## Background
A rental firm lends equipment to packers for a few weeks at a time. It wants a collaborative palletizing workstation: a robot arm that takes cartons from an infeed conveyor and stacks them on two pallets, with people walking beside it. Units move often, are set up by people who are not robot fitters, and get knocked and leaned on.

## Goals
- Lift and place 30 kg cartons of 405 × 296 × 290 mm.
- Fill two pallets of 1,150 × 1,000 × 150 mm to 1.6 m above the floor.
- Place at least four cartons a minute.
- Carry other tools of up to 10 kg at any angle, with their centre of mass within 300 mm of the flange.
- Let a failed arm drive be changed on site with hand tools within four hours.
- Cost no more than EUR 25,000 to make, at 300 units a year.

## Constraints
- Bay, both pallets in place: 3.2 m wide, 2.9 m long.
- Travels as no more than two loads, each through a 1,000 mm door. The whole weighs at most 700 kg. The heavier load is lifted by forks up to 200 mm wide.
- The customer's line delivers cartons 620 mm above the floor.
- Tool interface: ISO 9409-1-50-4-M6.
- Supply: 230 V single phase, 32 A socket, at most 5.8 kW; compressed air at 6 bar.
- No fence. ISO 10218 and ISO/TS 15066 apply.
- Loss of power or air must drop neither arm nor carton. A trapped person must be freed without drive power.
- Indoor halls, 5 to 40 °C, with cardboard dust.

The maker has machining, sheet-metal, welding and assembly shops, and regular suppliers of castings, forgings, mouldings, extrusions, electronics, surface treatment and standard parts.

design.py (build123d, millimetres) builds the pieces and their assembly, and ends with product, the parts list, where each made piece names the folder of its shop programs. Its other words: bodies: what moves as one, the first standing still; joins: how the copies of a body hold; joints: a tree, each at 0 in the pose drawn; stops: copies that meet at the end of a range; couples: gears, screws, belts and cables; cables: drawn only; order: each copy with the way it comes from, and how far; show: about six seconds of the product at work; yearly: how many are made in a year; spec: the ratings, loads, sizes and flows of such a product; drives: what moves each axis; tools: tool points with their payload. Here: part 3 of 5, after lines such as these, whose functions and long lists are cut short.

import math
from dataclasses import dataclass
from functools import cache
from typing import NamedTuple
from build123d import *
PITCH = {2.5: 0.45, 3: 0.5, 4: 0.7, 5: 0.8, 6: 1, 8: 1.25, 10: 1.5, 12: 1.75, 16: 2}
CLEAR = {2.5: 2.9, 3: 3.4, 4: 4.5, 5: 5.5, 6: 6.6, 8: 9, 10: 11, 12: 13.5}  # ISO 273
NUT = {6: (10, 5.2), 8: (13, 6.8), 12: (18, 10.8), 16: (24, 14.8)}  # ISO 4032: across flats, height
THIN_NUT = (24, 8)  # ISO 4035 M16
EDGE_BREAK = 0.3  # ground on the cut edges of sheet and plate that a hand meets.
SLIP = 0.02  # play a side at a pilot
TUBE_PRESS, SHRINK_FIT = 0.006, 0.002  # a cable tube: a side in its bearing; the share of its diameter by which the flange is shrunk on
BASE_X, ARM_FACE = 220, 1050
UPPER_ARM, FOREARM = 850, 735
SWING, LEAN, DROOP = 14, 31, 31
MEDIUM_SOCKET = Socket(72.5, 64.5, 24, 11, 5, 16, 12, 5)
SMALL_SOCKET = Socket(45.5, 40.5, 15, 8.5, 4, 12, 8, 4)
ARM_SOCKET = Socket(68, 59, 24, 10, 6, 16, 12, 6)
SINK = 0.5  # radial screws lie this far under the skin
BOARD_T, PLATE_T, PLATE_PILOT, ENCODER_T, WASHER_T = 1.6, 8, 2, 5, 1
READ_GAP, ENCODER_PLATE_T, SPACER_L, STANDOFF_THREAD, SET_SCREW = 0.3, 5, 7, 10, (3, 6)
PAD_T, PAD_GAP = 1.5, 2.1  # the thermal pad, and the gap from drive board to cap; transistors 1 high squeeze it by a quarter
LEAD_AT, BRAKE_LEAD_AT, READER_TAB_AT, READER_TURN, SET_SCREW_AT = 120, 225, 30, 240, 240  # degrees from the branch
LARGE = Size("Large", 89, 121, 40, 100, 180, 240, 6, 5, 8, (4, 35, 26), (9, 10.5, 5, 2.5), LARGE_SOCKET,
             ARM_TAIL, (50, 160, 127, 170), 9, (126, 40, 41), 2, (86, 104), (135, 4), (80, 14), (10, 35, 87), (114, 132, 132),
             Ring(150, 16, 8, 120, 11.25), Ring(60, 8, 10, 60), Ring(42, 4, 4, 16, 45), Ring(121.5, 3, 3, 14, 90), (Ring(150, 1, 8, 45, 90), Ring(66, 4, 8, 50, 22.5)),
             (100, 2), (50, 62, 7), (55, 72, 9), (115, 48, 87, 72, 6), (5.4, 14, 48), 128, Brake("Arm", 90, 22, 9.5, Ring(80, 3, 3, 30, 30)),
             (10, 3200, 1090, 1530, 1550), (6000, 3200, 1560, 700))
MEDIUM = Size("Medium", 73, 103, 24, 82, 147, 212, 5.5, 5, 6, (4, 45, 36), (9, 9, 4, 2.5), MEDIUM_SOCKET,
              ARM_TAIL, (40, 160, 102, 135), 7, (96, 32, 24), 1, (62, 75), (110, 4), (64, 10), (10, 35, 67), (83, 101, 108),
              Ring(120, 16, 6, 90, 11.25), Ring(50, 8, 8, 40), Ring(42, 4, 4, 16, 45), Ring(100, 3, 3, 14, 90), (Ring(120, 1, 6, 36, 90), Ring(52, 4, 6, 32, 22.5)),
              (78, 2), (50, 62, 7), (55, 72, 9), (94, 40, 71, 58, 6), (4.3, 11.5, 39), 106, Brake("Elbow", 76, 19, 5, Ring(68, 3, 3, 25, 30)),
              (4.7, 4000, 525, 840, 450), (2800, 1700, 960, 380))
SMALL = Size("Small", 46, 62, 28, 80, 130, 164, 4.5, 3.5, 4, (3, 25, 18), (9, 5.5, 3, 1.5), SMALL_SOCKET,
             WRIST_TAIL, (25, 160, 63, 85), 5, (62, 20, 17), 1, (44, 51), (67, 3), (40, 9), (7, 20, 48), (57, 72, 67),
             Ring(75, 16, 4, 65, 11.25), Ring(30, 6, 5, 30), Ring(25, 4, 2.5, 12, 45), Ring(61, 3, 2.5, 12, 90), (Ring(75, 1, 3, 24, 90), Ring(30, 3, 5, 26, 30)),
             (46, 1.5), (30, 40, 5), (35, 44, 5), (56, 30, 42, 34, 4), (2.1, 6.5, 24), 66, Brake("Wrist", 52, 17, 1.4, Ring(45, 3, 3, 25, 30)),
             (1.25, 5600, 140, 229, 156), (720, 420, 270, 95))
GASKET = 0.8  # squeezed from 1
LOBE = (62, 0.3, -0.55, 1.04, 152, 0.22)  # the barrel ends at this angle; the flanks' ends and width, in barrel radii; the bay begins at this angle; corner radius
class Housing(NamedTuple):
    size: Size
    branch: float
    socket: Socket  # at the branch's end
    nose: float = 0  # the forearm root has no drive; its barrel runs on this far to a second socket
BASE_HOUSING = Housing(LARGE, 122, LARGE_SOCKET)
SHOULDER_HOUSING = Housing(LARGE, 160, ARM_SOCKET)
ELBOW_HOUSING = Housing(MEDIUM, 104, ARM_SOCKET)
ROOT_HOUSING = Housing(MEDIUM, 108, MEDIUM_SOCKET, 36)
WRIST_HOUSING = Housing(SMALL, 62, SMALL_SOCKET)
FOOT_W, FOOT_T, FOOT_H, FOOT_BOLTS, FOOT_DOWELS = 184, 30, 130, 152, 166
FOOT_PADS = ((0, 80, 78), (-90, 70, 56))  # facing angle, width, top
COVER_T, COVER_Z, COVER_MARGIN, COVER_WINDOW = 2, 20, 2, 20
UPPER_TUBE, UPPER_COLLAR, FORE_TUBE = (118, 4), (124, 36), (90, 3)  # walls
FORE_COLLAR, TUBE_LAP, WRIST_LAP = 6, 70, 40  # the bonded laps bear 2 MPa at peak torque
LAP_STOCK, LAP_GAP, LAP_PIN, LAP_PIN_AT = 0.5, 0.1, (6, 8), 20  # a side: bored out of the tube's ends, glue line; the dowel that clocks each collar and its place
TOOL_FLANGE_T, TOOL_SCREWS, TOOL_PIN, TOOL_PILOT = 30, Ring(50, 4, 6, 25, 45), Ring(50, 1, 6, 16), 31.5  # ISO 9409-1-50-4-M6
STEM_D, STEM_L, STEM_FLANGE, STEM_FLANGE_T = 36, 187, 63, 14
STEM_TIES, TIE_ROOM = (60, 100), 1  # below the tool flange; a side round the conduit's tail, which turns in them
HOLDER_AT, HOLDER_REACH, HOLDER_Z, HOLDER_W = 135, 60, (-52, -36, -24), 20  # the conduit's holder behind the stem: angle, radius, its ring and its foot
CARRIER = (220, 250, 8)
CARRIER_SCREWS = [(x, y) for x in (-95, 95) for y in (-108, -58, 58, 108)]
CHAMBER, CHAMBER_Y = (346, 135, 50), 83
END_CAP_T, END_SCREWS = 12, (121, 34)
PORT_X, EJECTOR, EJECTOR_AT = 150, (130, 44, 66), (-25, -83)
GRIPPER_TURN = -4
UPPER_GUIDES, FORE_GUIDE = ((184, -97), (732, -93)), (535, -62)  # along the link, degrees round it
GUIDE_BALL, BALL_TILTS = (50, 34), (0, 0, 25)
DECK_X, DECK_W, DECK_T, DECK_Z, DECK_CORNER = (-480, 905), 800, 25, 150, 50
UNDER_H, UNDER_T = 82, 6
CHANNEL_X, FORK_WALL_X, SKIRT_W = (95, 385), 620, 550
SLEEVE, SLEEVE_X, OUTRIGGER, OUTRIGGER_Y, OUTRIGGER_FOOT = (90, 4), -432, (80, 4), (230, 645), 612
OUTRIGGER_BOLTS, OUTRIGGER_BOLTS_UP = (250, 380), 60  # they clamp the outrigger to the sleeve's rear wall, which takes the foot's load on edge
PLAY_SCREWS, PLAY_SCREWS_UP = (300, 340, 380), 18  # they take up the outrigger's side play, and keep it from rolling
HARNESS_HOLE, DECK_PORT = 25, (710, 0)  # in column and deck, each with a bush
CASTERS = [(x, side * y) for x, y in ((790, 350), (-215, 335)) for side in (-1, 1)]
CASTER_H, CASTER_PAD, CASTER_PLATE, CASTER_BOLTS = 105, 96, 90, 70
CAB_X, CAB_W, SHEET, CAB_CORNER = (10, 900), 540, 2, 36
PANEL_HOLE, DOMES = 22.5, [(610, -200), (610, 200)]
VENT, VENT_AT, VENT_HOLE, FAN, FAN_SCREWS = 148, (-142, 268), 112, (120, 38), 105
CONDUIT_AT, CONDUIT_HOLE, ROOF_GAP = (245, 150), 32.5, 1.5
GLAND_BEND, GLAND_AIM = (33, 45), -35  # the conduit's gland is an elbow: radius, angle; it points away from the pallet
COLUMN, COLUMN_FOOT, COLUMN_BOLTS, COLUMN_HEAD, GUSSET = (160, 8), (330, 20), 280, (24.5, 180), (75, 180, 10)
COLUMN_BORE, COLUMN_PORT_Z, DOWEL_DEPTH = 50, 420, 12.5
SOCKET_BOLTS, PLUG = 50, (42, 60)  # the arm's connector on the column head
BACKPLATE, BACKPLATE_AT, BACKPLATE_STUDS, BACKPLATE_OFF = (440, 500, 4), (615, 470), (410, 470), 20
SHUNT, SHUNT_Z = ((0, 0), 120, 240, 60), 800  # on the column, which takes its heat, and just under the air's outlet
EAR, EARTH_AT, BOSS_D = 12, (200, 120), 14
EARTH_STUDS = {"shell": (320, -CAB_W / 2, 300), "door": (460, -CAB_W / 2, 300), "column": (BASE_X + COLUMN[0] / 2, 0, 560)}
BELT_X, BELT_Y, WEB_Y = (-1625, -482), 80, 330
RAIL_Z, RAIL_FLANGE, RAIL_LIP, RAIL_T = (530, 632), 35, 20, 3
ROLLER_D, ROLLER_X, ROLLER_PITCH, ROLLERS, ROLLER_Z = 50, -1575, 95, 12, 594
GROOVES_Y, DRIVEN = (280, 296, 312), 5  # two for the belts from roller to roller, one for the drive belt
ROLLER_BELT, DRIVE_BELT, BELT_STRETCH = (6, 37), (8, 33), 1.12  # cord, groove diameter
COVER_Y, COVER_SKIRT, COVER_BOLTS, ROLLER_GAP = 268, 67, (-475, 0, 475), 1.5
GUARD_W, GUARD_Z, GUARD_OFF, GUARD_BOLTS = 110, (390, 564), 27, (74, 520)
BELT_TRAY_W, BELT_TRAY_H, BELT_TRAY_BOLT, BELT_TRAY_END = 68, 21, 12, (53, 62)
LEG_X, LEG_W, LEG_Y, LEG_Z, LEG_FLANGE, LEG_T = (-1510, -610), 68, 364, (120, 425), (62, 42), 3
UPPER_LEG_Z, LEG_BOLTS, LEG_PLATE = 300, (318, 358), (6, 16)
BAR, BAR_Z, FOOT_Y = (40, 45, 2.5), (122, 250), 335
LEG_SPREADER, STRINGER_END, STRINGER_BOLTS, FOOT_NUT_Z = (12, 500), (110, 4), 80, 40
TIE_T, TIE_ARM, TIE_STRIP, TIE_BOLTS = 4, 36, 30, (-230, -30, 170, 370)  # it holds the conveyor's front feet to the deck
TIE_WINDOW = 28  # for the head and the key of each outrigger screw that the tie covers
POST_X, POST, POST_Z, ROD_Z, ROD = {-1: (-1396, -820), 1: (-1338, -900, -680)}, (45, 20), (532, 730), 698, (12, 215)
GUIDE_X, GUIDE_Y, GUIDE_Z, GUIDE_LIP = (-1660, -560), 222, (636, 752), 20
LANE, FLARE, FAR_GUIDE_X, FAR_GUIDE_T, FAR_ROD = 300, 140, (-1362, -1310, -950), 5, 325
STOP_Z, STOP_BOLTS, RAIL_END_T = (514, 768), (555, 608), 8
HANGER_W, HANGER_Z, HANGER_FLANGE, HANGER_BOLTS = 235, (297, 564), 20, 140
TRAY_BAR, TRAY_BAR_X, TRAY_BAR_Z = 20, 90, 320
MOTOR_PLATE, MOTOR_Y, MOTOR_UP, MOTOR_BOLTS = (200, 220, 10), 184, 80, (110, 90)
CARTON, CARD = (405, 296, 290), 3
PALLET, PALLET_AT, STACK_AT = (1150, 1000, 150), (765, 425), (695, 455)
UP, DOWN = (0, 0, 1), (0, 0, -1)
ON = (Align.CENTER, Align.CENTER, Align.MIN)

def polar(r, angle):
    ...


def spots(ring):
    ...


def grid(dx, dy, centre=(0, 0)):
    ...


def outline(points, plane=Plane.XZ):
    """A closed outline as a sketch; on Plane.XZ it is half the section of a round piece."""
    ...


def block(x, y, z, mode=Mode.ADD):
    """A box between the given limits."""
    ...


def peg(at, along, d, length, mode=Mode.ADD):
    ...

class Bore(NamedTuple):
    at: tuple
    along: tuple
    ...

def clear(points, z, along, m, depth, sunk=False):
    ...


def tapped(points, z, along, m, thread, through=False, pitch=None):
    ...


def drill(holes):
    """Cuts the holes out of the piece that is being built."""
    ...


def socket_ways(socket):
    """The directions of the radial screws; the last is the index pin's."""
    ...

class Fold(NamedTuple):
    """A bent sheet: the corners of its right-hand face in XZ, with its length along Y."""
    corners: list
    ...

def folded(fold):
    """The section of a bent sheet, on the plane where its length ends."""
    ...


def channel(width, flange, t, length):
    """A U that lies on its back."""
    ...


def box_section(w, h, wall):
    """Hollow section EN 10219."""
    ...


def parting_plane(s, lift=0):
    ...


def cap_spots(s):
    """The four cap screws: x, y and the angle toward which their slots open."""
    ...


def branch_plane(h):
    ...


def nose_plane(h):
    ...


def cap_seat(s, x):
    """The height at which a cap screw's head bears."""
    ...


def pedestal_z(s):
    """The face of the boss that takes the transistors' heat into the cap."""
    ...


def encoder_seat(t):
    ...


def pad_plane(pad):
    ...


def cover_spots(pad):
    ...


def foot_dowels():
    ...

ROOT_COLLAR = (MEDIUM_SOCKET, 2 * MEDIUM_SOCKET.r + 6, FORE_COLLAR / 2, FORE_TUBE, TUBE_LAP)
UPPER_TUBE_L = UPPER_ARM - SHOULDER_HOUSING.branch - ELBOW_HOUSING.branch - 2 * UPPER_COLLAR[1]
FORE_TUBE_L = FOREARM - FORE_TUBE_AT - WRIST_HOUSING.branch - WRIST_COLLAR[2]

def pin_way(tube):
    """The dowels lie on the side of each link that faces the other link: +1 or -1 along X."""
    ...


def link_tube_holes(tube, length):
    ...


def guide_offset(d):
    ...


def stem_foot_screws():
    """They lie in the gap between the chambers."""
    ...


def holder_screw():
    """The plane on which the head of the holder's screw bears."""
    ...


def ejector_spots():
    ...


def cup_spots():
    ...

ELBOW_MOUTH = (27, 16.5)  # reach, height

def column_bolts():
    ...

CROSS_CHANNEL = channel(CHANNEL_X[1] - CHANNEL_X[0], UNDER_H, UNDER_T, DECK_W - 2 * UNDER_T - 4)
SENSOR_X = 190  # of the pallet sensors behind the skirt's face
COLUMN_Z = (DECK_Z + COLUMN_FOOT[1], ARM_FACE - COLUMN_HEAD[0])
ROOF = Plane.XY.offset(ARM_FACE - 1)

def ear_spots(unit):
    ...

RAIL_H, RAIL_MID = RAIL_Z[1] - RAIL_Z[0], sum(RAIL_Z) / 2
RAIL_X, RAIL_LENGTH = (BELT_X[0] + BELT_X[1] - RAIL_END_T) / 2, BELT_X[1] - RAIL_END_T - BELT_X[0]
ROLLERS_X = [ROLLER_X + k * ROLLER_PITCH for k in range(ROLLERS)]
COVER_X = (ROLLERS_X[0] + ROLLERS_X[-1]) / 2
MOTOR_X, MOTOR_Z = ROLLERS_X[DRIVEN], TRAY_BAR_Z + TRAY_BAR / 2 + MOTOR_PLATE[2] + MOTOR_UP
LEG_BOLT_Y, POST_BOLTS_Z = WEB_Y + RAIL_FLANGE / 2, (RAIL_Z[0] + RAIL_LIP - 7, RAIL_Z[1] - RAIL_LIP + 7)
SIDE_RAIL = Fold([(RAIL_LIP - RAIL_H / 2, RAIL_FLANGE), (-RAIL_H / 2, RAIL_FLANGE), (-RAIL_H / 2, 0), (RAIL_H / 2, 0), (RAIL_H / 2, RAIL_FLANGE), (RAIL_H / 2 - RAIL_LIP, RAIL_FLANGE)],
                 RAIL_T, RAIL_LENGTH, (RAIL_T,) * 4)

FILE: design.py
def rail_nut_seats(side):
    """(Place, way out through the sheet) of the posts' nuts behind the lips, the legs' on the lower flange and the cover's under the upper one."""
    lips = [((z - RAIL_MID, side * (x - RAIL_X), RAIL_FLANGE - RAIL_T), UP) for x in POST_X[side] for z in POST_BOLTS_Z]
    flanges = [(-1, x + dx) for x in LEG_X for dx in (-15, 15)] + [(1, COVER_X + dx) for dx in COVER_BOLTS]
    return lips + [((way * (RAIL_H / 2 - RAIL_T), side * (x - RAIL_X), LEG_BOLT_Y - WEB_Y), (way, 0, 0)) for way, x in flanges]


def side_rail_holes(side):
    """Drilled after bending."""
    return [Bore(tuple(Vector(at) + Vector(out) * RAIL_T), tuple(-Vector(out)), CLEAR[6], RAIL_T) for at, out in rail_nut_seats(side)]


def hanger_bolts():
    return [(MOTOR_X + side * HANGER_BOLTS / 2, HANGER_Z[1] - 8) for side in (-1, 1)]


def make_side_rail(side):
    with BuildPart() as part:
        extrude(folded(SIDE_RAIL), amount=RAIL_LENGTH)
        drill(clear([(ROLLER_Z - RAIL_MID, side * (x - RAIL_X)) for x in ROLLERS_X], 0, UP, 8, RAIL_T) + clear([(z - RAIL_MID, side * (x - RAIL_X)) for x, z in hanger_bolts()], 0, UP, 6, RAIL_T))
        drill(side_rail_holes(side))
        if side > 0:
            drill(clear([(HANGER_Z[1] + BELT_TRAY_BOLT - RAIL_MID, COVER_X + dx - RAIL_X) for dx in COVER_BOLTS], 0, UP, 6, RAIL_T))
    return part.part


def rail_end_holes():
    return tapped([(0, side * (STOP_BOLTS[1] - STOP_BOLTS[0]) / 2) for side in (-1, 1)], RAIL_END_T, DOWN, 6, RAIL_END_T, through=True)


def make_rail_end():
    with BuildPart() as part:
        with BuildSketch():
            RectangleRounded(RAIL_FLANGE, RAIL_H, 2 * RAIL_T)
        extrude(amount=RAIL_END_T)
        drill(rail_end_holes())
    return part.part


END_STOP = Fold([(STOP_Z[0], 0), (STOP_Z[1], 0), (STOP_Z[1], GUIDE_LIP)], RAIL_T, 2 * (WEB_Y + RAIL_FLANGE))
NEAR_GUIDE = Fold([(GUIDE_Z[0], GUIDE_LIP), (GUIDE_Z[0], 0), (GUIDE_Z[1], 0), (GUIDE_Z[1], GUIDE_LIP)], RAIL_T, GUIDE_X[1] - GUIDE_X[0])
FAR_GUIDE = Fold([*zip(FAR_GUIDE_X, (FLARE, FLARE, 0)), (GUIDE_X[1], 0)], FAR_GUIDE_T, GUIDE_Z[1] - GUIDE_Z[0])


def stop_spots():
    return [(RAIL_MID + k * (STOP_BOLTS[1] - STOP_BOLTS[0]) / 2, side * LEG_BOLT_Y) for side in (-1, 1) for k in (-1, 1)]


def make_end_stop():
    with BuildPart() as part:
        extrude(folded(END_STOP), amount=END_STOP.length)
        drill(clear(stop_spots(), 0, UP, 6, RAIL_T))
    return part.part


CARTON_SENSOR_X, SENSOR_WINDOW, SENSOR_PLATE = -600, 28, (50, 3)  # the switch's nose lies 1 behind the guide's face


def make_near_guide():
    with BuildPart() as part:
        extrude(folded(NEAR_GUIDE), amount=NEAR_GUIDE.length)
    return part.part


def make_far_guide():
    with BuildPart() as part:
        extrude(folded(FAR_GUIDE), amount=FAR_GUIDE.length)
        peg((CARTON_SENSOR_X, 0, 0), UP, SENSOR_WINDOW, FAR_GUIDE_T, Mode.SUBTRACT)
    return part.part


def make_sensor_plate():
    with BuildPart() as part:
        with BuildSketch():
            RectangleRounded(SENSOR_PLATE[0], SENSOR_PLATE[0], 4)
            Circle(PANEL_HOLE / 2, mode=Mode.SUBTRACT)
        extrude(amount=SENSOR_PLATE[1])
    return part.part


def post_holes():
    """The post lies along Z, its face to the rail on y = 0."""
    return [Bore((0, 0, z), (0, 1, 0), CLEAR[m], POST[1]) for z, m in ((POST_BOLTS_Z[0], 6), (POST_BOLTS_Z[1], 6), (ROD_Z, ROD[0]))]


def make_post():
    with BuildPart() as part:
        block((-POST[0] / 2, POST[0] / 2), (0, POST[1]), POST_Z)
        drill(post_holes())
    return part.part


def make_guide_rod(length):
    """Threaded from end to end; two nuts set it in its post."""
    with BuildPart() as part:
        Cylinder(ROD[0] / 2, length, align=ON)
    return part.part


TIE_Z, TIE_REACH = FOOT_NUT_Z + NUT[16][1], DECK_X[0] - LEG_X[1]
CONVEYOR_TIE = Fold([(0, DECK_Z - 2 - TIE_Z), (0, 0), (TIE_REACH + 13, 0)], TIE_T, 2 * FOOT_Y + TIE_ARM)


def make_conveyor_tie():
    """An angle on the deck's rear edge, with a fork for each front foot."""
    with BuildPart() as part:
        extrude(folded(CONVEYOR_TIE), amount=CONVEYOR_TIE.length)
        with BuildSketch():
            with Locations((TIE_STRIP + TIE_REACH, 0)):
                RectangleRounded(2 * TIE_REACH, 2 * FOOT_Y - TIE_ARM, TIE_STRIP)
            with Locations(*[(TIE_REACH + 10, side * FOOT_Y) for side in (-1, 1)]):
                SlotCenterToCenter(20, 16.5)
        extrude(amount=TIE_T, mode=Mode.SUBTRACT)
        drill(clear([(0, BELT_Y - y) for y in TIE_BOLTS], DECK_Z - DECK_T / 2 - TIE_Z, (1, 0, 0), 8, TIE_T))
        heads, level = [BELT_Y - side * y for side in (1, -1) for y in OUTRIGGER_BOLTS], DECK_Z - DECK_T - SLEEVE[0] + OUTRIGGER_BOLTS_UP - TIE_Z
        drill([Bore((0, y, level), (1, 0, 0), TIE_WINDOW, TIE_T) for y in heads if abs(y) < CONVEYOR_TIE.length / 2])
    return part.part


LOWER_LEG = channel(LEG_W, LEG_FLANGE[0], LEG_T, LEG_Z[1] - LEG_Z[0])
UPPER_LEG = channel(LEG_W - 2 * LEG_T - 0.4, LEG_FLANGE[1] - LEG_T - 3, LEG_T, RAIL_Z[0] - LEG_PLATE[0] - UPPER_LEG_Z)
LEG_BOLT_IN = 24


def make_lower_leg():
    half = LOWER_LEG.length / 2
    with BuildPart() as part:
        extrude(folded(LOWER_LEG), amount=LOWER_LEG.length)
        extrude(outline([(-half + BAR[1], LEG_FLANGE[0]), (half, LEG_FLANGE[1]), (half, LEG_FLANGE[0])], Plane.YZ), amount=LEG_W, both=True, mode=Mode.SUBTRACT)
        for z in LEG_BOLTS:
            peg((-LEG_W, z - LEG_Z[0] - half, LEG_BOLT_IN), (1, 0, 0), CLEAR[6], 2 * LEG_W, Mode.SUBTRACT)
    return part.part


def upper_leg_holes():
    w, half = UPPER_LEG.corners[-1][0], UPPER_LEG.length / 2
    return [Bore((side * w, z - UPPER_LEG_Z - half, LEG_BOLT_IN - LEG_T - 2), (-side, 0, 0), CLEAR[6], LEG_T) for side in (-1, 1) for z in (*LEG_BOLTS, LEG_SPREADER[1])]


def make_upper_leg():
    with BuildPart() as part:
        extrude(folded(UPPER_LEG), amount=UPPER_LEG.length)
        drill(upper_leg_holes())
    return part.part


SPREADER_L = 2 * (UPPER_LEG.corners[-1][0] - LEG_T)


def leg_spreader_holes():
    return [h for side in (-1, 1) for h in tapped([(0, 0)], side * SPREADER_L / 2, (0, 0, -side), 6, 12)]


def make_leg_spreader():
    """It ties the two flanks of an upper leg together under its head."""
    with BuildPart() as part:
        Cylinder(LEG_SPREADER[0] / 2, SPREADER_L)
        drill(leg_spreader_holes())
    return part.part


def make_leg_head():
    with BuildPart() as part:
        with BuildSketch():
            with Locations((0, 20)):
                RectangleRounded(LEG_W - 2 * LEG_T, 40, 3)
        extrude(amount=LEG_PLATE[0])
        drill(clear([(dx, LEG_Y - LEG_T - 1 - LEG_BOLT_Y) for dx in (-15, 15)], 0, UP, 6, LEG_PLATE[0]))
    return part.part


def leg_sole_holes():
    return tapped([(0, LEG_Y - FOOT_Y)], LEG_PLATE[1], DOWN, 16, LEG_PLATE[1], through=True)


def make_leg_sole():
    with BuildPart() as part:
        with BuildSketch():
            with Locations((0, LEG_FLANGE[0] / 2)):
                RectangleRounded(LEG_W, LEG_FLANGE[0], 6)
        extrude(amount=LEG_PLATE[1])
        drill(leg_sole_holes())
    return part.part


CROSS_BAR_L, STRINGER_L = 2 * (LEG_Y - LEG_T), LEG_X[1] - LEG_X[0] - BAR[0] - 2 * STRINGER_END[1]


def lower_bar_holes():
    return [Bore((-BAR[0] / 2, 0, side * STRINGER_BOLTS / 2), (1, 0, 0), BOSS_D + 0.2, BAR[0]) for side in (-1, 1)]


def make_bar(length, holes=()):
    with BuildPart() as part:
        extrude(box_section(*BAR), amount=length / 2, both=True)
        drill(holes)
    return part.part


def make_stringer_end():
    with BuildPart() as part:
        with BuildSketch():
            RectangleRounded(STRINGER_END[0], BAR[1], 4)
        extrude(amount=STRINGER_END[1])
        drill(clear([(side * STRINGER_BOLTS / 2, 0) for side in (-1, 1)], 0, UP, 6, STRINGER_END[1]))
    return part.part


HANGER = channel(HANGER_W, HANGER_FLANGE, RAIL_T, HANGER_Z[1] - HANGER_Z[0])
TRAY_BAR_L = 2 * (WEB_Y - RAIL_T)


def make_hanger():
    with BuildPart() as part:
        extrude(folded(HANGER), amount=HANGER.length)
        drill(clear([(side * TRAY_BAR_X, TRAY_BAR_Z - sum(HANGER_Z) / 2) for side in (-1, 1)], 0, UP, 8, RAIL_T))
        drill(clear([(x - MOTOR_X, z - sum(HANGER_Z) / 2) for x, z in hanger_bolts()], 0, UP, 6, RAIL_T))
    return part.part


def tray_bolts():
    return grid(2 * TRAY_BAR_X, MOTOR_PLATE[1] - 30)


def tray_bar_holes():
    """The bar lies along Y."""
    ends = [Bore((0, side * TRAY_BAR_L / 2, 0), (0, -side, 0), 8 - PITCH[8], 21, False, 8, 16) for side in (-1, 1)]
    return ends + tapped([(0, MOTOR_Y + y) for _, y in tray_bolts()[:2]], TRAY_BAR / 2, DOWN, 6, TRAY_BAR, through=True)


def make_tray_bar():
    with BuildPart() as part:
        Box(TRAY_BAR, TRAY_BAR_L, TRAY_BAR)
        drill(tray_bar_holes())
    return part.part


def motor_bolts():
    return grid(*MOTOR_BOLTS, (0, 45))


def motor_plate_holes():
    t = MOTOR_PLATE[2]
    return tapped(motor_bolts(), t, DOWN, 8, t, through=True) + clear(tray_bolts(), t, DOWN, 6, t)


def make_motor_plate():
    with BuildPart() as part:
        with BuildSketch():
            RectangleRounded(MOTOR_PLATE[0] + 6, MOTOR_PLATE[1], 5)
        extrude(amount=MOTOR_PLATE[2])
        drill(motor_plate_holes())
    return part.part


def make_gearmotor():
    """On the motor plate, its shaft toward +Y."""
    with BuildPart() as part:
        peg((0, -160, MOTOR_UP), (0, 1, 0), 124, 70)
        fillet(part.edges().filter_by(GeomType.CIRCLE).sort_by(Axis.Y)[0], 14)
        peg((0, -90, MOTOR_UP), (0, 1, 0), 112, 80)
        peg((0, -10, MOTOR_UP), (0, 1, 0), 92, 115)
        block((-40, 40), (-10, 100), (10, MOTOR_UP))
        block((-66, 66), (-10, 100), (0, 10))
        block((-35, 35), (-85, -20), (MOTOR_UP, MOTOR_UP + 84))
        peg((0, 75, MOTOR_UP), (0, 1, 0), 18.1, 30, Mode.SUBTRACT)
        drill(clear(motor_bolts(), 10, DOWN, 8, 10))
    return part.part


def belt_groove(y, belt):
    """Points of a groove for a round belt, in a half section."""
    cord, floor = belt
    return [(ROLLER_D / 2, y - cord / 2 - 2), (floor / 2, y - cord / 2 - 0.2), (floor / 2, y + cord / 2 + 0.2), (ROLLER_D / 2, y + cord / 2 + 2)]


def make_motor_pulley():
    """The gearmotor's shaft and the pulley that is keyed on it, along Z from the conveyor's middle. They are one piece"""
    y, r = GROOVES_Y[2], ROLLER_D / 2
    with BuildPart() as part:
        revolve(outline([(0, MOTOR_Y + 76), (9, MOTOR_Y + 76), (9, y - 9), (r, y - 9), *belt_groove(y, DRIVE_BELT), (r, y + 9), (0, y + 9)]), Axis.Z)
    return part.part


def make_roller():
    r, half, grooves = ROLLER_D / 2, WEB_Y - 6, zip(GROOVES_Y, (ROLLER_BELT, ROLLER_BELT, DRIVE_BELT))
    with BuildPart() as part:
        revolve(outline([(6.05, -half), (r, -half, 1), *[p for y, belt in grooves for p in belt_groove(y, belt)], (r, half, 1), (6.05, half), (6.05, GROOVES_Y[0] - 12),
                         (r - 1.5, GROOVES_Y[0] - 12), (r - 1.5, 20 - half), (6.05, 20 - half)]), Axis.Z)
    return part.part


def make_roller_axle():
    with BuildPart() as part:
        Cylinder(6, 2 * WEB_Y)
        for side in (-1, 1):
            peg((0, 0, side * (WEB_Y - 5.8)), (0, 0, side), 15, 5.8)
            peg((0, 0, side * WEB_Y), (0, 0, -side), 8, 16, Mode.SUBTRACT)
    return part.part


def make_round_belt(centres, belt):
    cord, floor = belt
    with BuildPart() as part:
        with BuildSketch():
            SlotCenterToCenter(centres, floor + 2 * cord)
            SlotCenterToCenter(centres, floor, mode=Mode.SUBTRACT)
        extrude(amount=cord / 2, both=True)
        fillet(part.edges().group_by(Axis.Z)[0] + part.edges().group_by(Axis.Z)[-1], cord * 0.4)
    return part.part


ROLLER_COVER = Fold([(0, COVER_SKIRT), (0, 0), (WEB_Y + RAIL_FLANGE - 2 - COVER_Y, 0)], SHEET, 2 * (BELT_X[1] - RAIL_END_T - COVER_X))
BELT_TRAY = Fold([(0, BELT_TRAY_H), (0, 0), (BELT_TRAY_W, 0)], SHEET, ROLLER_COVER.length)
BELT_GUARD = channel(GUARD_W, GUARD_OFF + SHEET, SHEET, GUARD_Z[1] - GUARD_Z[0])


def make_roller_cover():
    """It lies on a rail, over the rollers' ends and their belts; its z points down."""
    axis = RAIL_Z[1] + SHEET - ROLLER_Z
    with BuildPart() as part:
        extrude(folded(ROLLER_COVER), amount=ROLLER_COVER.length)
        with BuildSketch(Plane.YZ):
            with Locations(*[(x - COVER_X, axis + COVER_SKIRT / 2) for x in ROLLERS_X]):
                SlotCenterToCenter(COVER_SKIRT, ROLLER_D + 2 * ROLLER_GAP, rotation=90)
        extrude(amount=SHEET, mode=Mode.SUBTRACT)
        drill(clear([(LEG_BOLT_Y - COVER_Y, y) for y in COVER_BOLTS], 0, UP, 6, SHEET))
    return part.part


def belt_tray_holes():
    return [Bore((0, y, BELT_TRAY_BOLT), (1, 0, 0), CLEAR[6], SHEET) for y in COVER_BOLTS]


def make_belt_tray():
    """Closes the belts in from below, with a slot for the drive belt."""
    with BuildPart() as part:
        extrude(folded(BELT_TRAY), amount=BELT_TRAY.length)
        with BuildSketch():
            with Locations((WEB_Y - GROOVES_Y[2], MOTOR_X - COVER_X)):
                RectangleRounded(DRIVE_BELT[0] + 4, ROLLER_D + 10, 2)
        extrude(amount=SHEET, mode=Mode.SUBTRACT)
        drill(belt_tray_holes())
    return part.part


def make_closing_plate(size):
    """It is welded across an open end of the belts' room."""
    with BuildPart() as part:
        Box(*size, SHEET, align=ON)
    return part.part


GUARD_FLOOR = (GUARD_W, GUARD_OFF + SHEET)


def guard_spots():
    return [(side * GUARD_BOLTS[0] / 2, sum(GUARD_Z) / 2 - GUARD_BOLTS[1]) for side in (-1, 1)]


def make_belt_guard():
    """Closes pulley and drive belt in against the hanger."""
    with BuildPart() as part:
        extrude(folded(BELT_GUARD), amount=BELT_GUARD.length)
        with BuildSketch():
            with Locations((0, sum(GUARD_Z) / 2 - MOTOR_Z + MOTOR_UP / 2)):
                SlotCenterToCenter(MOTOR_UP, 24, rotation=90)
        extrude(amount=SHEET, mode=Mode.SUBTRACT)
        drill(clear(guard_spots(), 0, UP, 6, SHEET))
    return part.part


def make_air_valve():
    """Shut-off valve on a clip, on the conveyor's lower bar: shop air is coupled on at +Y. Its knob is one with the body"""
    with BuildPart() as part:
        block((-BAR[0] / 2 - 2, BAR[0] / 2 + 2), (7, 32), (-20, 2))
        block((-BAR[0] / 2, BAR[0] / 2), (7, 32), (-20, 0), Mode.SUBTRACT)
        block((-16, 16), (-22, 22), (2, 34))
        peg((0, -36, 18), (0, 1, 0), 18, 72)
        peg((0, 0, 34), UP, 22, 12)
    return part.part


# ================================================================ what the station works on
def make_carton():
    with BuildPart() as part:
        Box(*CARTON, align=ON)
        chamfer(part.edges(), CARD)
        with Locations((0, 0, CARD)):
            Box(*(v - 2 * CARD for v in CARTON), align=ON, mode=Mode.SUBTRACT)
        block((CARD - CARTON[0] / 2, CARTON[0] / 2 - CARD), (-1, 1), (CARTON[2] - CARD, CARTON[2]), Mode.SUBTRACT)
    return part.part


def make_pallet():
    length, w, h = PALLET
    with BuildPart() as part:
        with BuildSketch(Plane.XY.offset(h)):
            RectangleRounded(length, w, 25)
        extrude(amount=-45)
        with BuildSketch(Plane.XY.offset(h - 45)):
            with GridLocations(length / 2 - 85, w / 2 - 70, 3, 3):
                RectangleRounded(166, 136, 22)
        extrude(amount=45 - h, taper=4)
    return part.part


# ================================================================ where each copy stands, how it is held and when it goes in
PLACES, BOUGHT, BODIES, JOINS, JOINTS, COUPLES, DRIVES, CABLES = {}, {}, {"frame": []}, [], [], [], [], []
WHERE = {}  # copy: its place
X, Y, Z = Vector(1, 0, 0), Vector(0, 1, 0), Vector(0, 0, 1)
FLIP = Rot(180, 0, 0)


def put(piece, places, body="frame"):
    """Enters copies of a piece, and gives their names."""
    names = []
    for place in [places] if isinstance(places, Location) else places:
        PLACES.setdefault(piece, []).append(place)
        names.append(f"{piece}-{len(PLACES[piece])}")
        WHERE[names[-1]] = place
    BODIES.setdefault(body, []).extend(names)
    return names


def deburred(part):
    """Breaks the cut edges of a bent piece."""
    def cut(edge):
        first, second = (face.normal_at(edge @ 0.5) for face in part.faces() if edge in face.edges())
        return first.dot(second) < 0.5

    return chamfer([edge for edge in part.edges().filter_by(GeomType.LINE) if edge.length > 10 and cut(edge)], EDGE_BREAK)


def placed(piece, shape):
    return [place * shape for place in PLACES[piece]]


def point(place, *at):
    return (place * Pos(*at)).position


def axis_of(place):
    return point(place, 0, 0, 1) - place.position


def frame(origin, x, z):
    return Plane(origin, x_dir=x, z_dir=z).location


def at_spots(place, points, z=0, turn=Location()):
    return [place * Pos(*p, z) * turn for p in points]


def step(names, way, travel):
    return {"put": names, "from": way, "travel": travel}


def group(name, steps, way, travel):
    return [{"group": name, "steps": steps}, step(["@" + name], way, travel)]


def join(kind, host, *others):
    JOINS.extend([name, host[0], kind] for names in others for name in names)


def driven_in(names, travel):
    """Each comes along its own axis; those that point the same way share a step."""
    ways = {}
    for name in names:
        ways.setdefault(tuple(round(v, 6) for v in axis_of(WHERE[name])), []).append(name)
    return [step(same, way, travel) for way, same in ways.items()]


def screws(kind, m, length, places, body="frame"):
    """Enters screws, and gives the steps that drive them. Cap screws are of class 12.9, the others of 10.9; all go in with medium thread lock."""
    piece = f"{kind} screw M{m}x{length}"
    BOUGHT[piece] = {"bought": {"Cap": "ISO4762", "Sunk": "ISO10642", "Button": "ISO7380"}[kind] + f" M{m}x{length}", "finish": "zinc steel"}
    return driven_in(put(piece, places, body), length + m + 2)


def ring_screws(ring, place, z, body, turn=Location()):
    return screws("Cap", ring.m, ring.length, at_spots(place, spots(ring), z, turn), body)


def dowels(d, length, places, host, body="frame", pull=False):
    """They are pressed in with retaining compound."""
    piece = f"{'Pull dowel' if pull else 'Dowel'} {d}x{length}"
    BOUGHT[piece] = {"bought": f"{'pull' if pull else 'hardened'} dowel pin {d} m6 x {length}, steel, ISO {8735 if pull else 8734}", "material": "hardened steel", "finish": "steel", "grams": d * d * length / 165}
    names = put(piece, places, body)
    join("press", host, names)
    return driven_in(names, length + 12)


def ring_dowels(ring, place, z, host, body, depth=0):
    """They come from the output side, down a bore of this depth, and their far ends lie at z."""
    return [k | {"travel": k["travel"] + depth} for k in dowels(ring.m, ring.length, at_spots(place, spots(ring), z, FLIP), host, body)]


def weld_nuts(m, places, host):
    names = put(f"Weld nut M{m}", places)
    join("weld", host, names)
    return names


def lock_socket(socket, place, spigot, body):
    """The index pin and the radial screws of a socket. Spigots go in with flange sealant."""
    *ways, pin = socket_ways(socket)
    low, length = Vector(0, 0, -socket.depth / 2), socket.screw - 2
    return (dowels(socket.pin, length, place * frame(low + pin * (socket.outer - 2 - length), Z, pin), spigot, body, pull=True)
            + screws("Sunk", socket.m, socket.screw, [place * frame(low + w * (socket.outer - SINK), Z, w) for w in ways], body))


def wire(d, finish, corners):
    """A cable through corners (body, point), each rounded with a little over three diameters."""
    points = [Vector(p) for _, p in corners]
    ways = [(b - a).normalized() for a, b in zip(points, points[1:])]
    through = [[corners[0][0], points[0], ways[0]]]
    for (body, _), p, a, b in zip(corners[1:], points[1:], ways, ways[1:]):
        back = 3.3 * d * math.tan(math.radians(a.get_angle(b)) / 2)
        through += [[body, p - a * back, a], [body, p + b * back, b]] if back > 1 else [[body, p, (a + b).normalized()]]
    CABLES.append({"d": d, "finish": finish, "through": through + [[corners[-1][0], points[-1], ways[-1]]]})


def fixed(*points):
    return [("frame", p) for p in points]


# ---------------------------------------------------------------- the arm's axes
REACH, ASIDE = Vector(*polar(1, 180 - SWING), 0), Vector(*polar(1, -90 - SWING), 0)
UPPER_WAY = Z * math.cos(math.radians(LEAN)) + REACH * math.sin(math.radians(LEAN))
FORE_WAY = -Z * math.cos(math.radians(DROOP)) + REACH * math.sin(math.radians(DROOP))
FOOT_AT = Pos(BASE_X, 0, ARM_FACE)
BASE_AT = frame((BASE_X, 0, ARM_FACE + FOOT_H), ASIDE, Z)
SHOULDER_AT = frame(point(BASE_AT, BASE_HOUSING.branch, 0, LARGE.branch_z), UPPER_WAY, ASIDE)
ELBOW_AT = frame(point(SHOULDER_AT, UPPER_ARM, 0, LARGE.branch_z - MEDIUM.branch_z), -UPPER_WAY, ASIDE)
ROOT_AT = frame(ELBOW_AT.position - ASIDE * ROOT_HOUSING.branch + FORE_WAY * MEDIUM.branch_z, ASIDE, -FORE_WAY)
WRIST_1_AT = frame(point(ROOT_AT, SMALL.branch_z, 0, MEDIUM.branch_z - FOREARM), -FORE_WAY, -ASIDE)
WRIST_2_AT = frame(WRIST_1_AT.position + ASIDE * WRIST_HOUSING.branch + REACH * SMALL.branch_z, -ASIDE, -REACH)
WRIST_3_AT = frame(WRIST_2_AT.position + REACH * WRIST_HOUSING.branch - Z * SMALL.branch_z, -REACH, Z)
HAND_AT = Pos(WRIST_3_AT.position) * Rot(0, 0, GRIPPER_TURN)
TOOL_AT = HAND_AT * Pos(0, 0, -TOOL_FLANGE_T)
CARRIER_Z = -STEM_L - CARRIER[2]
FUSE_IN_ROOT = (-14, MEDIUM.wall - LOBE[3] * MEDIUM.r, MEDIUM.branch_z - 20)  # on its flank
FUSE_AT = ROOT_AT * frame(FUSE_IN_ROOT, Z, Y)
CONDUIT_END = (*polar(HOLDER_REACH, HOLDER_AT), -STEM_TIES[1] - 10)
GLAND_AT = Pos(*CONDUIT_AT, ROOF.origin.Z) * Rot(0, 0, GLAND_AIM)


class Axle(NamedTuple):
    name: str
    piece: str
    housing: Housing
    at: Location
    out: Location  # the socket that its output flange sits in
    body: str
    out_body: str
    travel: tuple
    speed: float
    carried: bool = False  # the housing turns, and the output stands on the link before


def branch_of(place, h):
    return place * branch_plane(h).location


BEND = 180 - LEAN - DROOP
AXLES = [
    # The ranges are the joints' own; the controller keeps the links off cabinet, conveyor and pallets.
    Axle("base", "Base housing", BASE_HOUSING, BASE_AT, FOOT_AT * Pos(0, 0, FOOT_H), "turret", "frame", (SWING - 180, SWING + 180), 120, True),
    Axle("shoulder", "Shoulder housing", SHOULDER_HOUSING, SHOULDER_AT, branch_of(BASE_AT, BASE_HOUSING), "upper arm", "turret", (-180 - LEAN, 180 - LEAN), 120, True),
    Axle("elbow", "Elbow housing", ELBOW_HOUSING, ELBOW_AT, branch_of(ROOT_AT, ROOT_HOUSING), "upper arm", "forearm", (-160 - BEND, 160 - BEND), 150),
    Axle("wrist 1", "Wrist housing", WRIST_HOUSING, WRIST_1_AT, branch_of(WRIST_2_AT, WRIST_HOUSING), "forearm", "wrist link", (-180, 180), 210),
    Axle("wrist 2", "Wrist housing", WRIST_HOUSING, WRIST_2_AT, branch_of(WRIST_3_AT, WRIST_HOUSING), "wrist link", "hand link", (-180, 180), 210),
    Axle("wrist 3", "Wrist housing", WRIST_HOUSING, WRIST_3_AT, HAND_AT, "hand link", "gripper", (-360, 360), 210),
]

def lay_cap(s, place, body, drive=True):
    up, (m, length, _) = axis_of(place), s.cap_screw
    gasket, cap = put(f"{s.name} gasket", place * parting_plane(s, (GASKET - 1) / 2).location, body), put(f"{s.name} cap", place, body)
    closing = [step(cap, up, s.top)]
    if drive:
        pad = put(f"{s.tail.name} thermal pad", place * Pos(0, 0, pedestal_z(s) - PAD_T), body)
        join("glue", cap, pad)
        closing = group(cap[0].lower(), [{"put": cap}, step(pad, -up, s.top)], up, s.top)
    return ([step(gasket, up, s.top), *closing]
            + [k | {"travel": length + s.top - s.parting} for k in screws("Cap", m, length, [place * Pos(x, y, cap_seat(s, x)) for x, y, _ in cap_spots(s)], body)])


def lay_drive(a):
    """Builds one joint on the bench, all but its cap; gives its steps and its output flange."""
    s, t, at, body, rotor_body = a.housing.size, a.housing.size.tail, a.at, a.body, a.name + " rotor"
    up, down, far = axis_of(at), -axis_of(at), s.top + 40
    own = lambda part, z=0, on=body, place=at: put(f"{s.name} {part}", place * Pos(0, 0, z), on)
    tail = lambda part, z, on=body, turn=0: put(f"{t.name} {part}", at * Pos(0, 0, z) * Rot(0, 0, turn), on)
    rear_z, (first, second, third), (phase, _, lead_r) = s.sleeve_end - PLATE_PILOT, s.levels, s.lead

    def set_screw(z, seat, on):
        way = Vector(*polar(1, SET_SCREW_AT), 0)
        return driven_in(put("Set screw M{}x{}".format(*SET_SCREW), at * frame(Z * (z + ENCODER_T / 2) + way * (seat + SET_SCREW[1]), Z, way), on), t.ring / 2)

    sleeve, seal, stator = own("motor sleeve"), own("shaft seal", s.seal_z), own("stator", s.stack_z)
    front = own("front bearing outer", s.bearing_z), own("front bearing inner", s.bearing_z, rotor_body)
    shaft, rotor = own("rotor shaft", 0, rotor_body), own("rotor", s.stack_z, rotor_body)
    rear = tail("rear bearing outer", rear_z), tail("rear bearing inner", rear_z, rotor_body)
    washer, plate = tail("wave washer", rear_z + t.bearing[2]), own("bearing plate")
    bush = put(f"{s.brake.name} lead bush", at * Pos(*polar(lead_r, LEAD_AT), rear_z), body)
    brake = put(f"{s.brake.name} brake", at * Pos(0, 0, s.brake_z), body) + put(f"{s.brake.name} brake disc", at * Pos(0, 0, s.brake_z), rotor_body)
    cam, spline, cup = own("wave generator", 0, rotor_body), own("circular spline"), own("flexspline", 0, a.out_body, a.out)
    bearing = own("output bearing outer") + own("output bearing inner", 0, a.out_body, a.out)
    housing, flange, tube = put(a.piece, at, body), own("output flange", 0, a.out_body, a.out), own("cable tube", 0, a.out_body, a.out)
    o_ring = own("O-ring", s.face - 0.4 * s.o_ring[1], a.out_body, a.out)
    carrier_z, output_z = second - t.tube_bearing[2], second + BOARD_T + READ_GAP
    encoder_plate, carrier = tail("encoder plate", first + BOARD_T), (tail("tube bearing outer", carrier_z), tail("tube bearing inner", carrier_z, a.out_body))
    tube_seal = own("tube seal", s.cam[2] - s.cam[0], rotor_body)
    mouth = put("Tube stopper" if a is AXLES[-1] else f"{t.name} tube bush", a.out * Pos(0, 0, -s.face), a.out_body)
    mount_dowels, cup_dowels = s.dowels
    cup_pins = ring_dowels(cup_dowels, a.out, (s.face + s.inner[2] + cup_dowels.length) / 2, bearing[1:], a.out_body)[0]["put"]
    join("glue", sleeve, stator, front[0])
    join("glue", plate, bush)
    join("glue", encoder_plate, carrier[0])
    join("press", sleeve, seal)
    join("press", cam, tube_seal)
    join("press", cup, cup_pins)
    join("press", shaft, front[1], rear[1])
    join("press", tube, flange, carrier[1])
    join("glue", shaft, rotor, front[1])
    join("glue", tube, mouth)

    # The front bearing is pressed on the bare shaft by its inner ring, with retaining compound, and the seal goes in after the brake.
    # Its shoulders take the wave generator's thrust while the motor drives, and the bonds of its two rings while the load does.
    motor = [{"put": sleeve}, *group(a.name + " shaft", [{"put": shaft}, step(front[0] + front[1], down, 30)], up, far), step(stator, up, far), step(rotor, up, far),
             step(rear[0] + rear[1], up, far), step(washer, up, far), step(plate, up, far), *ring_screws(s.plate_screws, at, s.brake_z, body),
             step(bush, up, far), step(brake, up, far), *ring_screws(s.brake.screws, at, s.brake_z + s.brake.length, body), step(seal, down, 20),
             step(cam, down, far), *ring_screws(s.cam_screws, at, s.cam[2] - s.cam[0], rotor_body, FLIP), step(tube_seal, down, 20)]
    # The output bearing lies with its inner ring's face on an anvil, whose blind holes stop the dowels at their depth.
    # A punch inside the cup then presses the flexspline's boss onto them, so neither the rollers nor the cup's thin floor bear the force.
    pinned_cup = [{"put": bearing}, step(cup_pins, up, far), step(cup, up, far)]
    steps = [{"put": housing}, *ring_dowels(mount_dowels, at, s.spline[0] - 1.5 * mount_dowels.m + mount_dowels.length, housing, body, s.bulkhead[1]),
             *group(a.name + " motor", motor, down, far), step(spline, down, far), *group(a.name + " cup", pinned_cup, down, far), *ring_screws(s.mount_screws, at, s.face, body, FLIP),
             *group(a.name + " output", [{"put": flange}, step(o_ring, up, 60), step(tube, up, 70), step(mouth, down, 20)], down, far),
             *ring_screws(s.output_screws, a.out, -s.face, a.out_body, FLIP),
             step(tail("motor encoder ring", s.ring_z, rotor_body), up, far), *set_screw(s.ring_z, encoder_seat(t) / 2 - SLIP, rotor_body),
             step(put(f"Standoff M3x{s.post}", at_spots(at, spots(t.posts), s.brake_z), body), up, far), step(tail("read head", first), up, far),
             *group(a.name + " encoder plate", [{"put": encoder_plate}, step(carrier[0] + carrier[1], up, 10)], up, far), step(tail("read head", second, turn=READER_TURN), up, far),
             step(tail("output encoder ring", output_z, a.out_body), up, far), *set_screw(output_z, t.tube / 2 + TUBE_PRESS, a.out_body),
             step(put(f"Spacer 3x{SPACER_L}", at_spots(at, spots(t.posts), second + BOARD_T), body), up, far), step(tail("drive board", third), up, far),
             *ring_screws(t.posts, at, third + BOARD_T, body)]

    parent, child = (a.out_body, body) if a.carried else (body, a.out_body)
    JOINTS.append({"name": a.name, "type": "hinge", "on": parent, "moves": child, "at": at.position, "axis": up, "range": a.travel})
    JOINTS.append({"name": rotor_body, "type": "hinge", "on": body, "moves": rotor_body, "at": at.position, "axis": up})
    COUPLES.append({"follows": rotor_body, "drive": a.name, "ratio": s.gear[1] * (1 if a.carried else -1), "between": cam + cup, "unit": True})
    DRIVES.append({"joint": a.name, "by": stator + rotor, "rated": s.rating[2], "peak": s.rating[3], "speed": a.speed, "brake": True})

    brake_r, tab_r = s.brake.outside / 2 - 2.5, t.reader / 2 + 3
    leads = [*[(phase, "orange rubber", LEAD_AT, lead_r, s.stack_z + s.motor[1] + s.motor[4], t.plugs[0], polar(0.58 * phase, k * 120)) for k in range(3)],
             *[(1.4, "black rubber", BRAKE_LEAD_AT, brake_r, s.brake_z + s.brake.length, t.plugs[1], (0, side * 0.8)) for side in (-1, 1)],
             (2, "grey rubber", READER_TAB_AT, tab_r, first + BOARD_T, tab_r, (0, 0)), (2, "grey rubber", READER_TAB_AT + READER_TURN, tab_r, second + BOARD_T, tab_r, (0, 0))]
    for d, finish, angle, r0, z, r1, (dx, dy) in leads:
        rise = [(r0, s.brake_z)] if z < s.brake_z else []
        wire(d, finish, [(body, point(at * Rot(0, 0, angle), r + dx, dy, height)) for r, height in ((r0, z), *rise, (r1, third))])
    return steps, flange


def lay_link(collars, piece, tube, place, length, body):
    """Bonds a collar (piece, place) into each end of a tube, and pins it while the glue is wet."""
    pipe, ends = put(piece, place, body), [put(name, at, body) for name, at in collars]
    join("glue", pipe, *ends)
    (d, long), way = LAP_PIN, X * pin_way(tube)
    pins = [dowels(d, long, place * frame(Vector(h.at) - way * (long + 0.1), Z, way), end, body) for h, end in zip(link_tube_holes(tube, length), ends)]
    return [{"put": pipe}, *[step(end, -axis_of(WHERE[end[0]]), TUBE_LAP + 10) for end in ends], *pins[0], *pins[1]], *ends


def guide_place(start, way, where):
    along, angle = where
    return frame(start + way * along, ASIDE * math.cos(math.radians(angle)) + ASIDE.cross(way) * math.sin(math.radians(angle)), way)


SHOULDER_POINT, ROOT_POINT = point(SHOULDER_AT, 0, 0, LARGE.branch_z), point(ROOT_AT, 0, 0, MEDIUM.branch_z)
GUIDES = [("Upper", guide_place(SHOULDER_POINT, UPPER_WAY, g), UPPER_COLLAR[0], "upper arm") for g in UPPER_GUIDES] + [("Fore", guide_place(ROOT_POINT, FORE_WAY, FORE_GUIDE), FORE_TUBE[0], "forearm")]
BALLS_AT = [place * Pos(guide_offset(d), 0, 0) * Rot(0, tilt, 0) for (_, place, d, _), tilt in zip(GUIDES, BALL_TILTS)]


def lay_guide(k, host, way, travel):
    kind, place, _, body = GUIDES[k]
    strap = put(f"{kind} band clamp", place, body)
    join("clamp", host, strap)
    return step(strap + put(f"{kind} conduit guide", place, body) + put(f"{kind} guide swivel", BALLS_AT[k], body), way, travel)


def lay_arm():
    foot = put("Foot", FOOT_AT)
    order = [step(put("Arm socket", FOOT_AT) + put("Arm plug", FOOT_AT), Z, 40), *screws("Cap", 4, 12, at_spots(FOOT_AT, grid(SOCKET_BOLTS, SOCKET_BOLTS), 3))]
    order += dowels(8, 24, at_spots(FOOT_AT, foot_dowels(), -12), ["Column head-1"]) + [step(foot, Z, 80)]
    order += screws("Cap", 12, 50, at_spots(FOOT_AT, grid(FOOT_BOLTS, FOOT_BOLTS), FOOT_T))
    for pad, name in zip(FOOT_PADS, ("Power", "Signal")):
        place = FOOT_AT * pad_plane(pad).location * Pos(0, 0, GASKET)
        order += driven_in(put(f"{name} gasket", place * Pos(0, 0, -(GASKET + 1) / 2)), 20) + driven_in(put(f"{name} cover", place), 20) + screws("Button", 3, 8, at_spots(place, cover_spots(pad), COVER_T))

    benches = [lay_drive(a) for a in AXLES]

    def on_its_flange(k):
        a, (steps, flange) = AXLES[k], benches[k]
        return group(a.name + " joint", steps, axis_of(a.at), 60) + lock_socket(a.housing.size.socket, a.out, flange, a.out_body)

    def on_its_branch(k, spigot):
        a, socket = AXLES[k], branch_of(AXLES[k].at, AXLES[k].housing)
        return group(a.name + " joint", benches[k][0], -axis_of(socket), 60) + lock_socket(a.housing.socket, socket, spigot, a.body)

    low, high = branch_of(SHOULDER_AT, SHOULDER_HOUSING), branch_of(ELBOW_AT, ELBOW_HOUSING)
    steps, low_collar, high_collar = lay_link([("Upper arm collar", low), ("Upper arm collar", high)], "Upper arm tube", UPPER_TUBE, low * Pos(0, 0, UPPER_COLLAR[1]), UPPER_TUBE_L, "upper arm")
    steps += [lay_guide(0, low_collar, -UPPER_WAY, 80), lay_guide(1, high_collar, UPPER_WAY, 80)]
    order += on_its_flange(0) + on_its_flange(1) + group("upper arm link", steps, UPPER_WAY, 60) + lock_socket(ARM_SOCKET, low, low_collar, "upper arm") + on_its_branch(2, high_collar)

    root, fuse = put("Forearm root housing", ROOT_AT, "forearm"), put("Forearm fuse", FUSE_AT, "forearm")
    join("glue", root, fuse)
    order += group("forearm root", [{"put": root}, {"put": fuse, "path": [axis_of(FUSE_AT) * 30, axis_of(ROOT_AT) * MEDIUM.top]}], -ASIDE, 60) + lock_socket(MEDIUM_SOCKET, AXLES[2].out, benches[2][1], "forearm")
    nose, tip = ROOT_AT * nose_plane(ROOT_HOUSING).location, branch_of(WRIST_1_AT, WRIST_HOUSING)
    steps, root_collar, wrist_collar = lay_link([("Root collar", nose), ("Wrist collar", tip)], "Forearm tube", FORE_TUBE, nose * Pos(0, 0, ROOT_COLLAR[2]), FORE_TUBE_L, "forearm")
    steps.insert(1, lay_guide(2, ["Forearm tube-1"], FORE_WAY, 200))
    order += group("forearm link", steps, FORE_WAY, 60) + lock_socket(MEDIUM_SOCKET, nose, root_collar, "forearm")
    order += on_its_branch(3, wrist_collar) + on_its_branch(4, benches[3][1]) + on_its_branch(5, benches[4][1])
    order += [step(put("Tool flange", HAND_AT, "gripper"), -Z, 30)] + lock_socket(SMALL_SOCKET, HAND_AT, benches[5][1], "gripper")
    # The harness is threaded link by link with bare crimped contacts, which then click into their plugs; the caps go on last.
    for a in AXLES:
        order += lay_cap(a.housing.size, a.at, a.body)
    return order + lay_cap(MEDIUM, ROOT_AT, "forearm", drive=False)


def lay_gripper():
    on = lambda piece, places: put(piece, places, "gripper")
    carrier_at, stem = TOOL_AT * Pos(0, 0, CARRIER_Z), on("Stem", TOOL_AT)
    order = dowels(TOOL_PIN.m, TOOL_PIN.length, at_spots(TOOL_AT, spots(TOOL_PIN), TOOL_PIN.length / 2, FLIP), ["Tool flange-1"], "gripper") + [step(stem, -Z, 30)]
    for name in ring_screws(TOOL_SCREWS, TOOL_AT, -STEM_FLANGE_T, "gripper", FLIP)[0]["put"]:
        order.append({"put": [name], "path": [-Z * 30, (WHERE[name].position - point(TOOL_AT, 0, 0, -STEM_FLANGE_T)) * 4]})
    ties, seat = on("Cable tie", [TOOL_AT * Pos(0, 0, -z) * Rot(0, 0, HOLDER_AT) for z in STEM_TIES]), TOOL_AT * holder_screw().location
    join("tie", stem, ties)
    holder = on("Conduit holder", TOOL_AT) + on("Holder swivel", TOOL_AT * Pos(*CONDUIT_END[:2], HOLDER_Z[0]))
    order += [step(holder, axis_of(seat), 20), *screws("Cap", 5, 12, seat, "gripper")]
    order += [{"put": ties, "in_place": "tied"}, step(on("Carrier", carrier_at), -Z, 30), *screws("Cap", 6, 20, at_spots(carrier_at, stem_foot_screws(), 0, FLIP), "gripper")]
    length, _, h = CHAMBER
    for side, name in ((-1, "near chamber"), (1, "far chamber")):
        at = carrier_at * Pos(0, side * CHAMBER_Y, -h / 2) * Rot(0, 0, 90 - 90 * side)
        steps = [{"put": on("Chamber", at)}]
        for end in (-1, 1):
            face = at * frame((end * length / 2, 0, 0), Y, X * end)
            steps += (driven_in(on("End gasket", face * Pos(0, 0, (GASKET - 1) / 2)), 20) + driven_in(on("End cap", face * Pos(0, 0, GASKET)), 20)
                      + screws("Button", 4, 25, at_spots(face, grid(*END_SCREWS), END_CAP_T - 1 + GASKET), "gripper"))
        cups = at_spots(at, cup_spots(), -h / 2)
        steps += [step(on("Suction cup", cups) + on("Cup valve", cups), -Z, 20),
                  step(on("Fitting", carrier_at * Pos(-PORT_X, side * CHAMBER_Y)) + on("Elbow fitting", carrier_at * Pos(PORT_X, side * CHAMBER_Y) * Rot(0, 0, 180)), Z, 20)]
        order += group(name, steps, -Z, 40)
    order += screws("Cap", 5, 16, at_spots(carrier_at, CARRIER_SCREWS, CARRIER[2]), "gripper")
    order += [step(on("Ejector", carrier_at * Pos(*EJECTOR_AT, CARRIER[2])), Z, 30), *screws("Cap", 4, 12, at_spots(carrier_at, ejector_spots(), CARRIER[2] + 6), "gripper")]

    hand = lambda *corners: [("gripper", point(carrier_at, *p)) for p in corners]
    top, (x0, y0, z0) = CARRIER[2] + EJECTOR[2], Vector(CONDUIT_END) - Z * CARRIER_Z
    (x, y), mouth = EJECTOR_AT, PORT_X - ELBOW_MOUTH[0]
    back, end = y + EJECTOR[1] / 2, x + EJECTOR[0] / 2 - 12
    wire(10, "clear", hand((-PORT_X, y, 24), (-PORT_X, y, 108), (x - 5, y, 108), (x - 5, y, top - 1)))
    wire(10, "clear", hand((-PORT_X, -y, 24), (-PORT_X, -y, 80), (x - 30, 10, 60), (x - 30, -20, 40), (x - 30, back, 40)))
    wire(10, "clear", hand((mouth, y, ELBOW_MOUTH[1]), (95, y, ELBOW_MOUTH[1]), (60, y - 10, 30), (end, y - 10, 30)))
    wire(10, "clear", hand((mouth, -y, ELBOW_MOUTH[1]), (76, -y, 20), (76, y + 10, 30), (end, y + 10, 30)))
    wire(10, "clear", hand((x0 + 3, y0, z0), (x0 + 3, y0, 42), (x0 + 3, back, 42)))
    wire(5, "grey rubber", hand((x0 - 5, y0, z0), (x0 - 5, y0, 63), (x - 30, y + 14, 63)))
    return order


SHUNT_PLACE = frame((BASE_X, -COLUMN[0] / 2, SHUNT_Z), X, -Y)


def lay_base():
    under = DECK_Z - DECK_T
    deck = put("Deck", Pos(0, 0, under))
    tray = put("Cross channel", Pos(sum(CHANNEL_X) / 2, 0, under - UNDER_H))
    ends = put("Channel end", [frame((sum(CHANNEL_X) / 2, side * CROSS_CHANNEL.length / 2, under - UNDER_H), X * -side, Y * side) for side in (-1, 1)])
    wall = put("Fork wall", frame((FORK_WALL_X, 0, under - UNDER_H), Y, X))
    skirt_at = frame((CAB_X[1], 0, under - UNDER_H / 2), Y, -X)
    skirt, pads = put("Skirt", skirt_at), put("Caster pad", [Pos(*p, CASTER_H) for p in CASTERS])
    sleeve_at = frame((SLEEVE_X, 0, under - SLEEVE[0] / 2), X, -Y)
    sleeve = put("Outrigger sleeve", sleeve_at)
    join("weld", deck, tray, wall, skirt, pads, sleeve)
    join("weld", tray, ends)
    order = [{"put": deck}, *[step(names, -Z, 120) for names in (tray, ends, wall, skirt, pads, sleeve)]]
    for (x, y), turn in zip(CASTERS, (180, 180, -90, 90)):
        at = Pos(x, y, 0) * Rot(0, 0, turn)
        order += [step([put(piece, at)[0] for piece in ("Caster", "Caster wheel", "Caster foot", "Caster thumbwheel")], -Z, 40)]
        order += screws("Button", 8, 20, at_spots(at, grid(CASTER_BOLTS, CASTER_BOLTS), CASTER_H - 7, FLIP))
    floor, rear = under - SLEEVE[0] + SLEEVE[1], SLEEVE_X - SLEEVE[0] / 2 + SLEEVE[1]
    middle, level = rear + OUTRIGGER[0] / 2, floor - SLEEVE[1] + OUTRIGGER_BOLTS_UP
    for side, name in ((-1, "near outrigger"), (1, "far outrigger")):
        at = frame((middle, 0, floor + OUTRIGGER[0] / 2), X * -side, Y * side)
        tube, end = put("Outrigger", at), put("Outrigger end", at * Pos(0, 0, OUTRIGGER_Y[1]))
        foot_at = Pos(middle, side * OUTRIGGER_FOOT, 0)
        nut = put("Weld nut M16", foot_at * Pos(0, 0, floor + OUTRIGGER[1]))  # inside the tube, so that the foot winds up 9, clear of the wheels
        foot = [{"put": put("Outrigger foot", foot_at)}, step(put("Thin nut M16", foot_at * Pos(0, 0, floor - THIN_NUT[1])), Z, 60)]
        inside = put("Steel weld nut M12", [frame((rear + OUTRIGGER[1], side * y, level), Y, X) for y in OUTRIGGER_BOLTS[::-1]])
        join("weld", tube, end, nut, inside)
        order += group(name, [{"put": tube}, *[step([n], Y * -side, 150) for n in inside], step(nut, Y * side, 60), step(end, Y * side, 20),
                              *group(name + " foot", foot, -Z, 90)], Y * side, 220)
        order += screws("Cap", 12, 20, [frame((rear - SLEEVE[1], side * y, level), Y, -X) for y in OUTRIGGER_BOLTS])
        order += screws("Button", 4, 8, [frame((rear + OUTRIGGER[0] + 8, side * y, floor - SLEEVE[1] + PLAY_SCREWS_UP), Y, X) for y in PLAY_SCREWS])
    for side in (-1, 1):
        order += lay_control("Photoelectric switch", frame((CAB_X[1] - SENSOR_X, side * SKIRT_W / 2, under - UNDER_H / 2), X, Y * side), UNDER_T)

    foot, column = put("Column foot", Pos(BASE_X, 0, DECK_Z)), put("Column", Pos(BASE_X, 0, COLUMN_Z[0]))
    head = put("Column head", Pos(BASE_X, 0, COLUMN_Z[1]))
    gussets = put("Gusset", [Pos(BASE_X, 0, COLUMN_Z[0]) * Rot(0, 0, 90 * k) * frame((COLUMN[0] / 2, GUSSET[2] / 2, 0), X, -Y) for k in range(4)])
    join("weld", column, foot, head, gussets)
    join("weld", foot, gussets)
    stud = put("Welded earth stud", frame(EARTH_STUDS["column"], Y, X))
    bushes = put("Column bush", frame((BASE_X + COLUMN[0] / 2, 0, COLUMN_PORT_Z), Y, -X)), put("Deck bush", Pos(*DECK_PORT, DECK_Z) * FLIP)
    join("weld", column, stud)
    join("glue", column, bushes[0])
    join("glue", deck, bushes[1])
    steps = [{"put": foot}, step(column, Z, 30), *[step([g], Vector(*polar(1, 90 * k), 1), 40) for k, g in enumerate(gussets)], step(head, Z, 30), step(stud, X, 20), step(bushes[0], X, 20)]
    steps += [step(put("Braking shunt", SHUNT_PLACE), -Y, 20), *screws("Button", 4, 8, at_spots(SHUNT_PLACE, ear_spots(SHUNT), 2))]
    return order + [step(bushes[1], Z, 40)] + group("column", steps, Z, 40) + screws("Cap", 12, 45, at_spots(Pos(BASE_X, 0, COLUMN_Z[0]), column_bolts()))


def from_below(steps, first):
    """The same steps inside the shell: up through its open bottom, and the last of the way as given."""
    return [{"put": k["put"], "path": [Vector(k["from"]) * first, -Z * ARM_FACE]} if "from" in k else k for k in steps]


def lay_control(piece, place, t=SHEET, top=None, nut="Panel nut M22", inside=0, moves=None):
    """A unit in a panel hole, with its nut behind; moves is the joint of its button or knob."""
    names = put(piece, place) + (put(top, place, moves["name"] if moves else "frame") if top else [])
    if moves:
        JOINTS.append({"on": "frame", "moves": moves["name"], "at": place.position, "axis": axis_of(place), "holds_by": names} | moves)
    behind = driven_in(put(nut, place * Pos(0, 0, -t) * FLIP), 55)
    return [step(names, axis_of(place), 70), *(from_below(behind, inside) if inside else behind)]


def lay_vent(place, fan):
    behind = [step(put("Fan", place * Pos(0, 0, -SHEET)), -axis_of(place), 20)] if fan else []
    behind += screws("Cap", 4, 50 if fan else 12, at_spots(place, grid(FAN_SCREWS, FAN_SCREWS), -SHEET - FAN[1] * fan, FLIP))
    return [step(put("Vent", place) + put("Filter mat", place), axis_of(place), 20)] + from_below(behind, 60)


BACKPLATE_PLACE = frame((BACKPLATE_AT[0], CAB_W / 2 - BACKPLATE_OFF, BACKPLATE_AT[1]), X, -Y)
